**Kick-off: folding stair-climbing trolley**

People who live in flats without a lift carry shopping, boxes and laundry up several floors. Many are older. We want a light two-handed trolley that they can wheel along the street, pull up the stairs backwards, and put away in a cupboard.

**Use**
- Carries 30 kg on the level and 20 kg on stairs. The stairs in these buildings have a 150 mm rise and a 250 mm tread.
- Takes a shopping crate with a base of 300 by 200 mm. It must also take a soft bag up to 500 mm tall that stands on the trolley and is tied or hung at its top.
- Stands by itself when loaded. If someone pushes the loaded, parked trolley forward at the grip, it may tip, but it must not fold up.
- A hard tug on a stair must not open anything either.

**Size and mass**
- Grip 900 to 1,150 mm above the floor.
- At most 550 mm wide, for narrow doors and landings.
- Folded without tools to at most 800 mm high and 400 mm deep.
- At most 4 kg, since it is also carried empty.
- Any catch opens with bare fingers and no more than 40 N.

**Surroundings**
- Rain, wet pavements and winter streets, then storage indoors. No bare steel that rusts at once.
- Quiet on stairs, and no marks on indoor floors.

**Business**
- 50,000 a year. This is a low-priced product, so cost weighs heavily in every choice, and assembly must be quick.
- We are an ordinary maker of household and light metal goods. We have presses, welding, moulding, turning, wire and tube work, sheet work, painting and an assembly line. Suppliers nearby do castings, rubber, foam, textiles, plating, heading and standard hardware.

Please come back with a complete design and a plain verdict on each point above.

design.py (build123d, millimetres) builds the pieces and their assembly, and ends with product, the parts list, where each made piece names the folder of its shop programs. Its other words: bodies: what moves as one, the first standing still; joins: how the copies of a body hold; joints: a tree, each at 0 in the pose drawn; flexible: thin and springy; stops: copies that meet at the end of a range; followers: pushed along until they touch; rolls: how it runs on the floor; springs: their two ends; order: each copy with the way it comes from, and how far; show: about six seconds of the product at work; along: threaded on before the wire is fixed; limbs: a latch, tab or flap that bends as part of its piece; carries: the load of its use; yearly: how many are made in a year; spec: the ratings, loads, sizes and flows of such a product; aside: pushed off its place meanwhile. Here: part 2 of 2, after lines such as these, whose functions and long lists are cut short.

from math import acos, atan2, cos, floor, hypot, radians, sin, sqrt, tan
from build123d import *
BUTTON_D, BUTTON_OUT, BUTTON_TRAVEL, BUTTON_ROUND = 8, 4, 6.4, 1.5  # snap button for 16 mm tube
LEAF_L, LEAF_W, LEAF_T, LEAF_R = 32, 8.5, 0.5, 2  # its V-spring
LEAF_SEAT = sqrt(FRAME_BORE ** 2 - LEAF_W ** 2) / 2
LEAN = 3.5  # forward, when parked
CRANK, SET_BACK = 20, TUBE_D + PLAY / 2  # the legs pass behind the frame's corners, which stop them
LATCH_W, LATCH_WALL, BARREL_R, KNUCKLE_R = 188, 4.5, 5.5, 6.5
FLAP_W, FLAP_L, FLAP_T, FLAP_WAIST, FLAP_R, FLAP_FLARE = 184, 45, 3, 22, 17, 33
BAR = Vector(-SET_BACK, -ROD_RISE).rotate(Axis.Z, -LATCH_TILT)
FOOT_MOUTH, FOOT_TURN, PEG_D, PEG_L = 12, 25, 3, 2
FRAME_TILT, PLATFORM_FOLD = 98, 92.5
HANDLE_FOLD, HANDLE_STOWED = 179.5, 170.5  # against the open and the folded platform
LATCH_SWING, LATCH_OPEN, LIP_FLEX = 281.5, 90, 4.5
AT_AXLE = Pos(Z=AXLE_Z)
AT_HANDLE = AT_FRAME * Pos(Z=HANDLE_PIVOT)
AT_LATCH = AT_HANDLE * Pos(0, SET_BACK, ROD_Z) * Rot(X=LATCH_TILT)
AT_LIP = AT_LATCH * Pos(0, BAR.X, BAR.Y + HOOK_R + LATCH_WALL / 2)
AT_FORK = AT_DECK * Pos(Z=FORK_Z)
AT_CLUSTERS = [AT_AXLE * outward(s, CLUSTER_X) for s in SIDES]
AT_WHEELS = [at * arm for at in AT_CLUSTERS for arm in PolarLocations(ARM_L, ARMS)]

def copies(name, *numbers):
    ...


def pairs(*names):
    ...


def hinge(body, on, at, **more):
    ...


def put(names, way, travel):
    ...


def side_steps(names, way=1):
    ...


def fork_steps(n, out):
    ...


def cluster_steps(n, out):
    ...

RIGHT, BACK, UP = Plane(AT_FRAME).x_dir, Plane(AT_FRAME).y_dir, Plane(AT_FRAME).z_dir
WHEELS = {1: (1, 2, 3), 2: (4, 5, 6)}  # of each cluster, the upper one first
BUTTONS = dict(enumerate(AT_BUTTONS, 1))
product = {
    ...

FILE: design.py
    "joints": [
        # Frame and axle are one: tilted back by the grip, they turn in the loose thrust washers and in the clusters
        hinge("frame", "washers", AT_AXLE, range=[0, FRAME_TILT], holds_by="hand"),
        # Handle and latch are held when the latch is shut; folded, they hang by their weight
        hinge("handle", "frame", AT_HANDLE, range=[0, HANDLE_FOLD], after={"latch": LATCH_OPEN}, holds_by=["lip", "Frame-1"]),
        hinge("latch", "handle", AT_LATCH, range=[0, LATCH_SWING], holds_by=["Latch-1", "Frame-1"]),
        # Open, both buttons lock it; folded, it is held by the cheeks, which a wave washer on each rivet presses on the upright
        hinge("platform", "frame", AT_FORK, range=[0, PLATFORM_FOLD], after={f"button {n}": BUTTON_OUT for n in BUTTONS},
              holds_by=["Platform-1", "Frame-1"], lifted=True),
        *[{"name": f"button {n}", "type": "slide", "on": "frame", "moves": f"button {n}", "at": at.position,
           "axis": -Plane(at).z_dir, "range": [0, BUTTON_TRAVEL]} for n, at in BUTTONS.items()],
        # The clusters turn on the axle, between their washers, as the trolley is pulled up a step
        *[hinge(f"cluster {n}", "washers", AT_CLUSTERS[n - 1], lifted=True) for n in WHEELS],
        *[hinge(f"wheel {w}", f"cluster {n}", AT_WHEELS[w - 1]) for n in WHEELS for w in WHEELS[n]],
    ],

    # Hook, rod and top bar all give as the lip passes
    "limbs": [{"name": "lip", "of": "Latch-1", "box": [[-LATCH_W, -2 * FLAP_L, -FLAP_L], [LATCH_W, BAR.X, FLAP_L]],
               "at": AT_LIP.position, "axis": -RIGHT, "range": [0, LIP_FLEX]}],
    "followers": [{"joint": "lip", "between": ["lip", "Frame-1"], "toward": -1}],
    "stops": [
        {"joint": "handle", "at": 0, "between": ["Handle-1", "Frame-1"]},
        {"joint": "handle", "at": HANDLE_FOLD, "between": ["Grip-1", "Platform-1"]},  # a folded platform stops the legs sooner
        *[{"joint": "latch", "at": angle, "between": ["Latch-1", "Frame-1"]} for angle in (0, LATCH_SWING)],
        *[{"joint": "platform", "at": angle, "between": ["Platform-1", "Frame-1"]} for angle in (0, PLATFORM_FOLD)],
        *[{"joint": f"button {n}", "at": at, "between": [f"Button-{n}", other]}
          for n in BUTTONS for at, other in ((0, "Frame-1"), (BUTTON_TRAVEL, f"Button spring-{n}"))],
    ],
    "springs": [{"copy": f"Button spring-{n}", "from": ["frame", (at * Pos(LEAF_W / 2, 0, -LEAF_SEAT)).position],
                 "to": [f"button {n}", (at * Pos(LEAF_W / 2, 0, LEAF_SEAT)).position]} for n, at in BUTTONS.items()],
    "rolls": {"along": [0, 1, 0], "wheels": [[f"wheel {w}", f"Tyre-{w}"] for n in WHEELS for w in WHEELS[n][1:]]},
    "order": [
        {"put": ["Frame-1"]},
        *[{"put": [f"Button-{n}", f"Button spring-{n}"], "path": [Plane(at).z_dir * -BUTTON_TRAVEL, UP * -140]}
          for n, at in BUTTONS.items()],
        put(["Axle-1"], RIGHT, 420), put(pairs("Frame plug"), -UP, 20),
        {"group": "platform", "steps": [
            {"put": ["Stand-1"]}, {"put": ["Strap-1"], "along": "Stand-1"}, put(copies("Plug", 3, 4), BACK, 20), put(pairs("Foot"), -UP.rotate(Axis.X, -FOOT_TURN - LEAN), 30),
            put(["Platform-1"], UP, 50), *side_steps(pairs("Stand rivet")), *side_steps(copies("Rivet washer", 5, 6), -1),
            put(pairs("Screw"), -UP, 40)]},
        {**put(["@platform"], -BACK, 40), "aside": {f"Button-{n}": Plane(at).z_dir * -BUTTON_OUT for n, at in BUTTONS.items()}},
        *fork_steps(1, -RIGHT), *fork_steps(2, RIGHT),
        {"group": "handle", "steps": [
            {"put": ["Handle-1"]}, {"put": ["Grip-1"], "along": "Handle-1"}, put(pairs("Plug"), -UP.rotate(Axis.X, -CRANK), 20),
            put(["Bag wire-1"], RIGHT, 300)]},
        put(["@handle"], BACK, 40), put(pairs("Pivot washer"), -BACK, 30), *side_steps(pairs("Handle rivet")),
        put(["Latch-1"], Plane(AT_LATCH).z_dir, 60), put(["Latch rod-1"], RIGHT, 320),
        *cluster_steps(1, -RIGHT), *cluster_steps(2, RIGHT),
    ],
    "show": [
        {"move": {"frame": 35}, "seconds": 0.7},
        {"move": {"roll": 200}, "seconds": 0.8},
        {"move": {"roll": 370, "cluster 1": 120, "cluster 2": 120}, "seconds": 1.3},
        {"move": {"frame": 0}, "seconds": 0.7},
        {"move": {"button 1": BUTTON_OUT, "button 2": BUTTON_OUT}, "seconds": 0.3},
        {"move": {"platform": PLATFORM_FOLD, "latch": LATCH_OPEN}, "seconds": 1.2},
        {"move": {"handle": HANDLE_STOWED, "button 1": 0, "button 2": 0}, "seconds": 1.3},
    ],
    "carries": [{"on": ["Platform-1"], "newtons": 353}],
    "spec": {"size": [None, None, 1016], "grams": 2650},
}
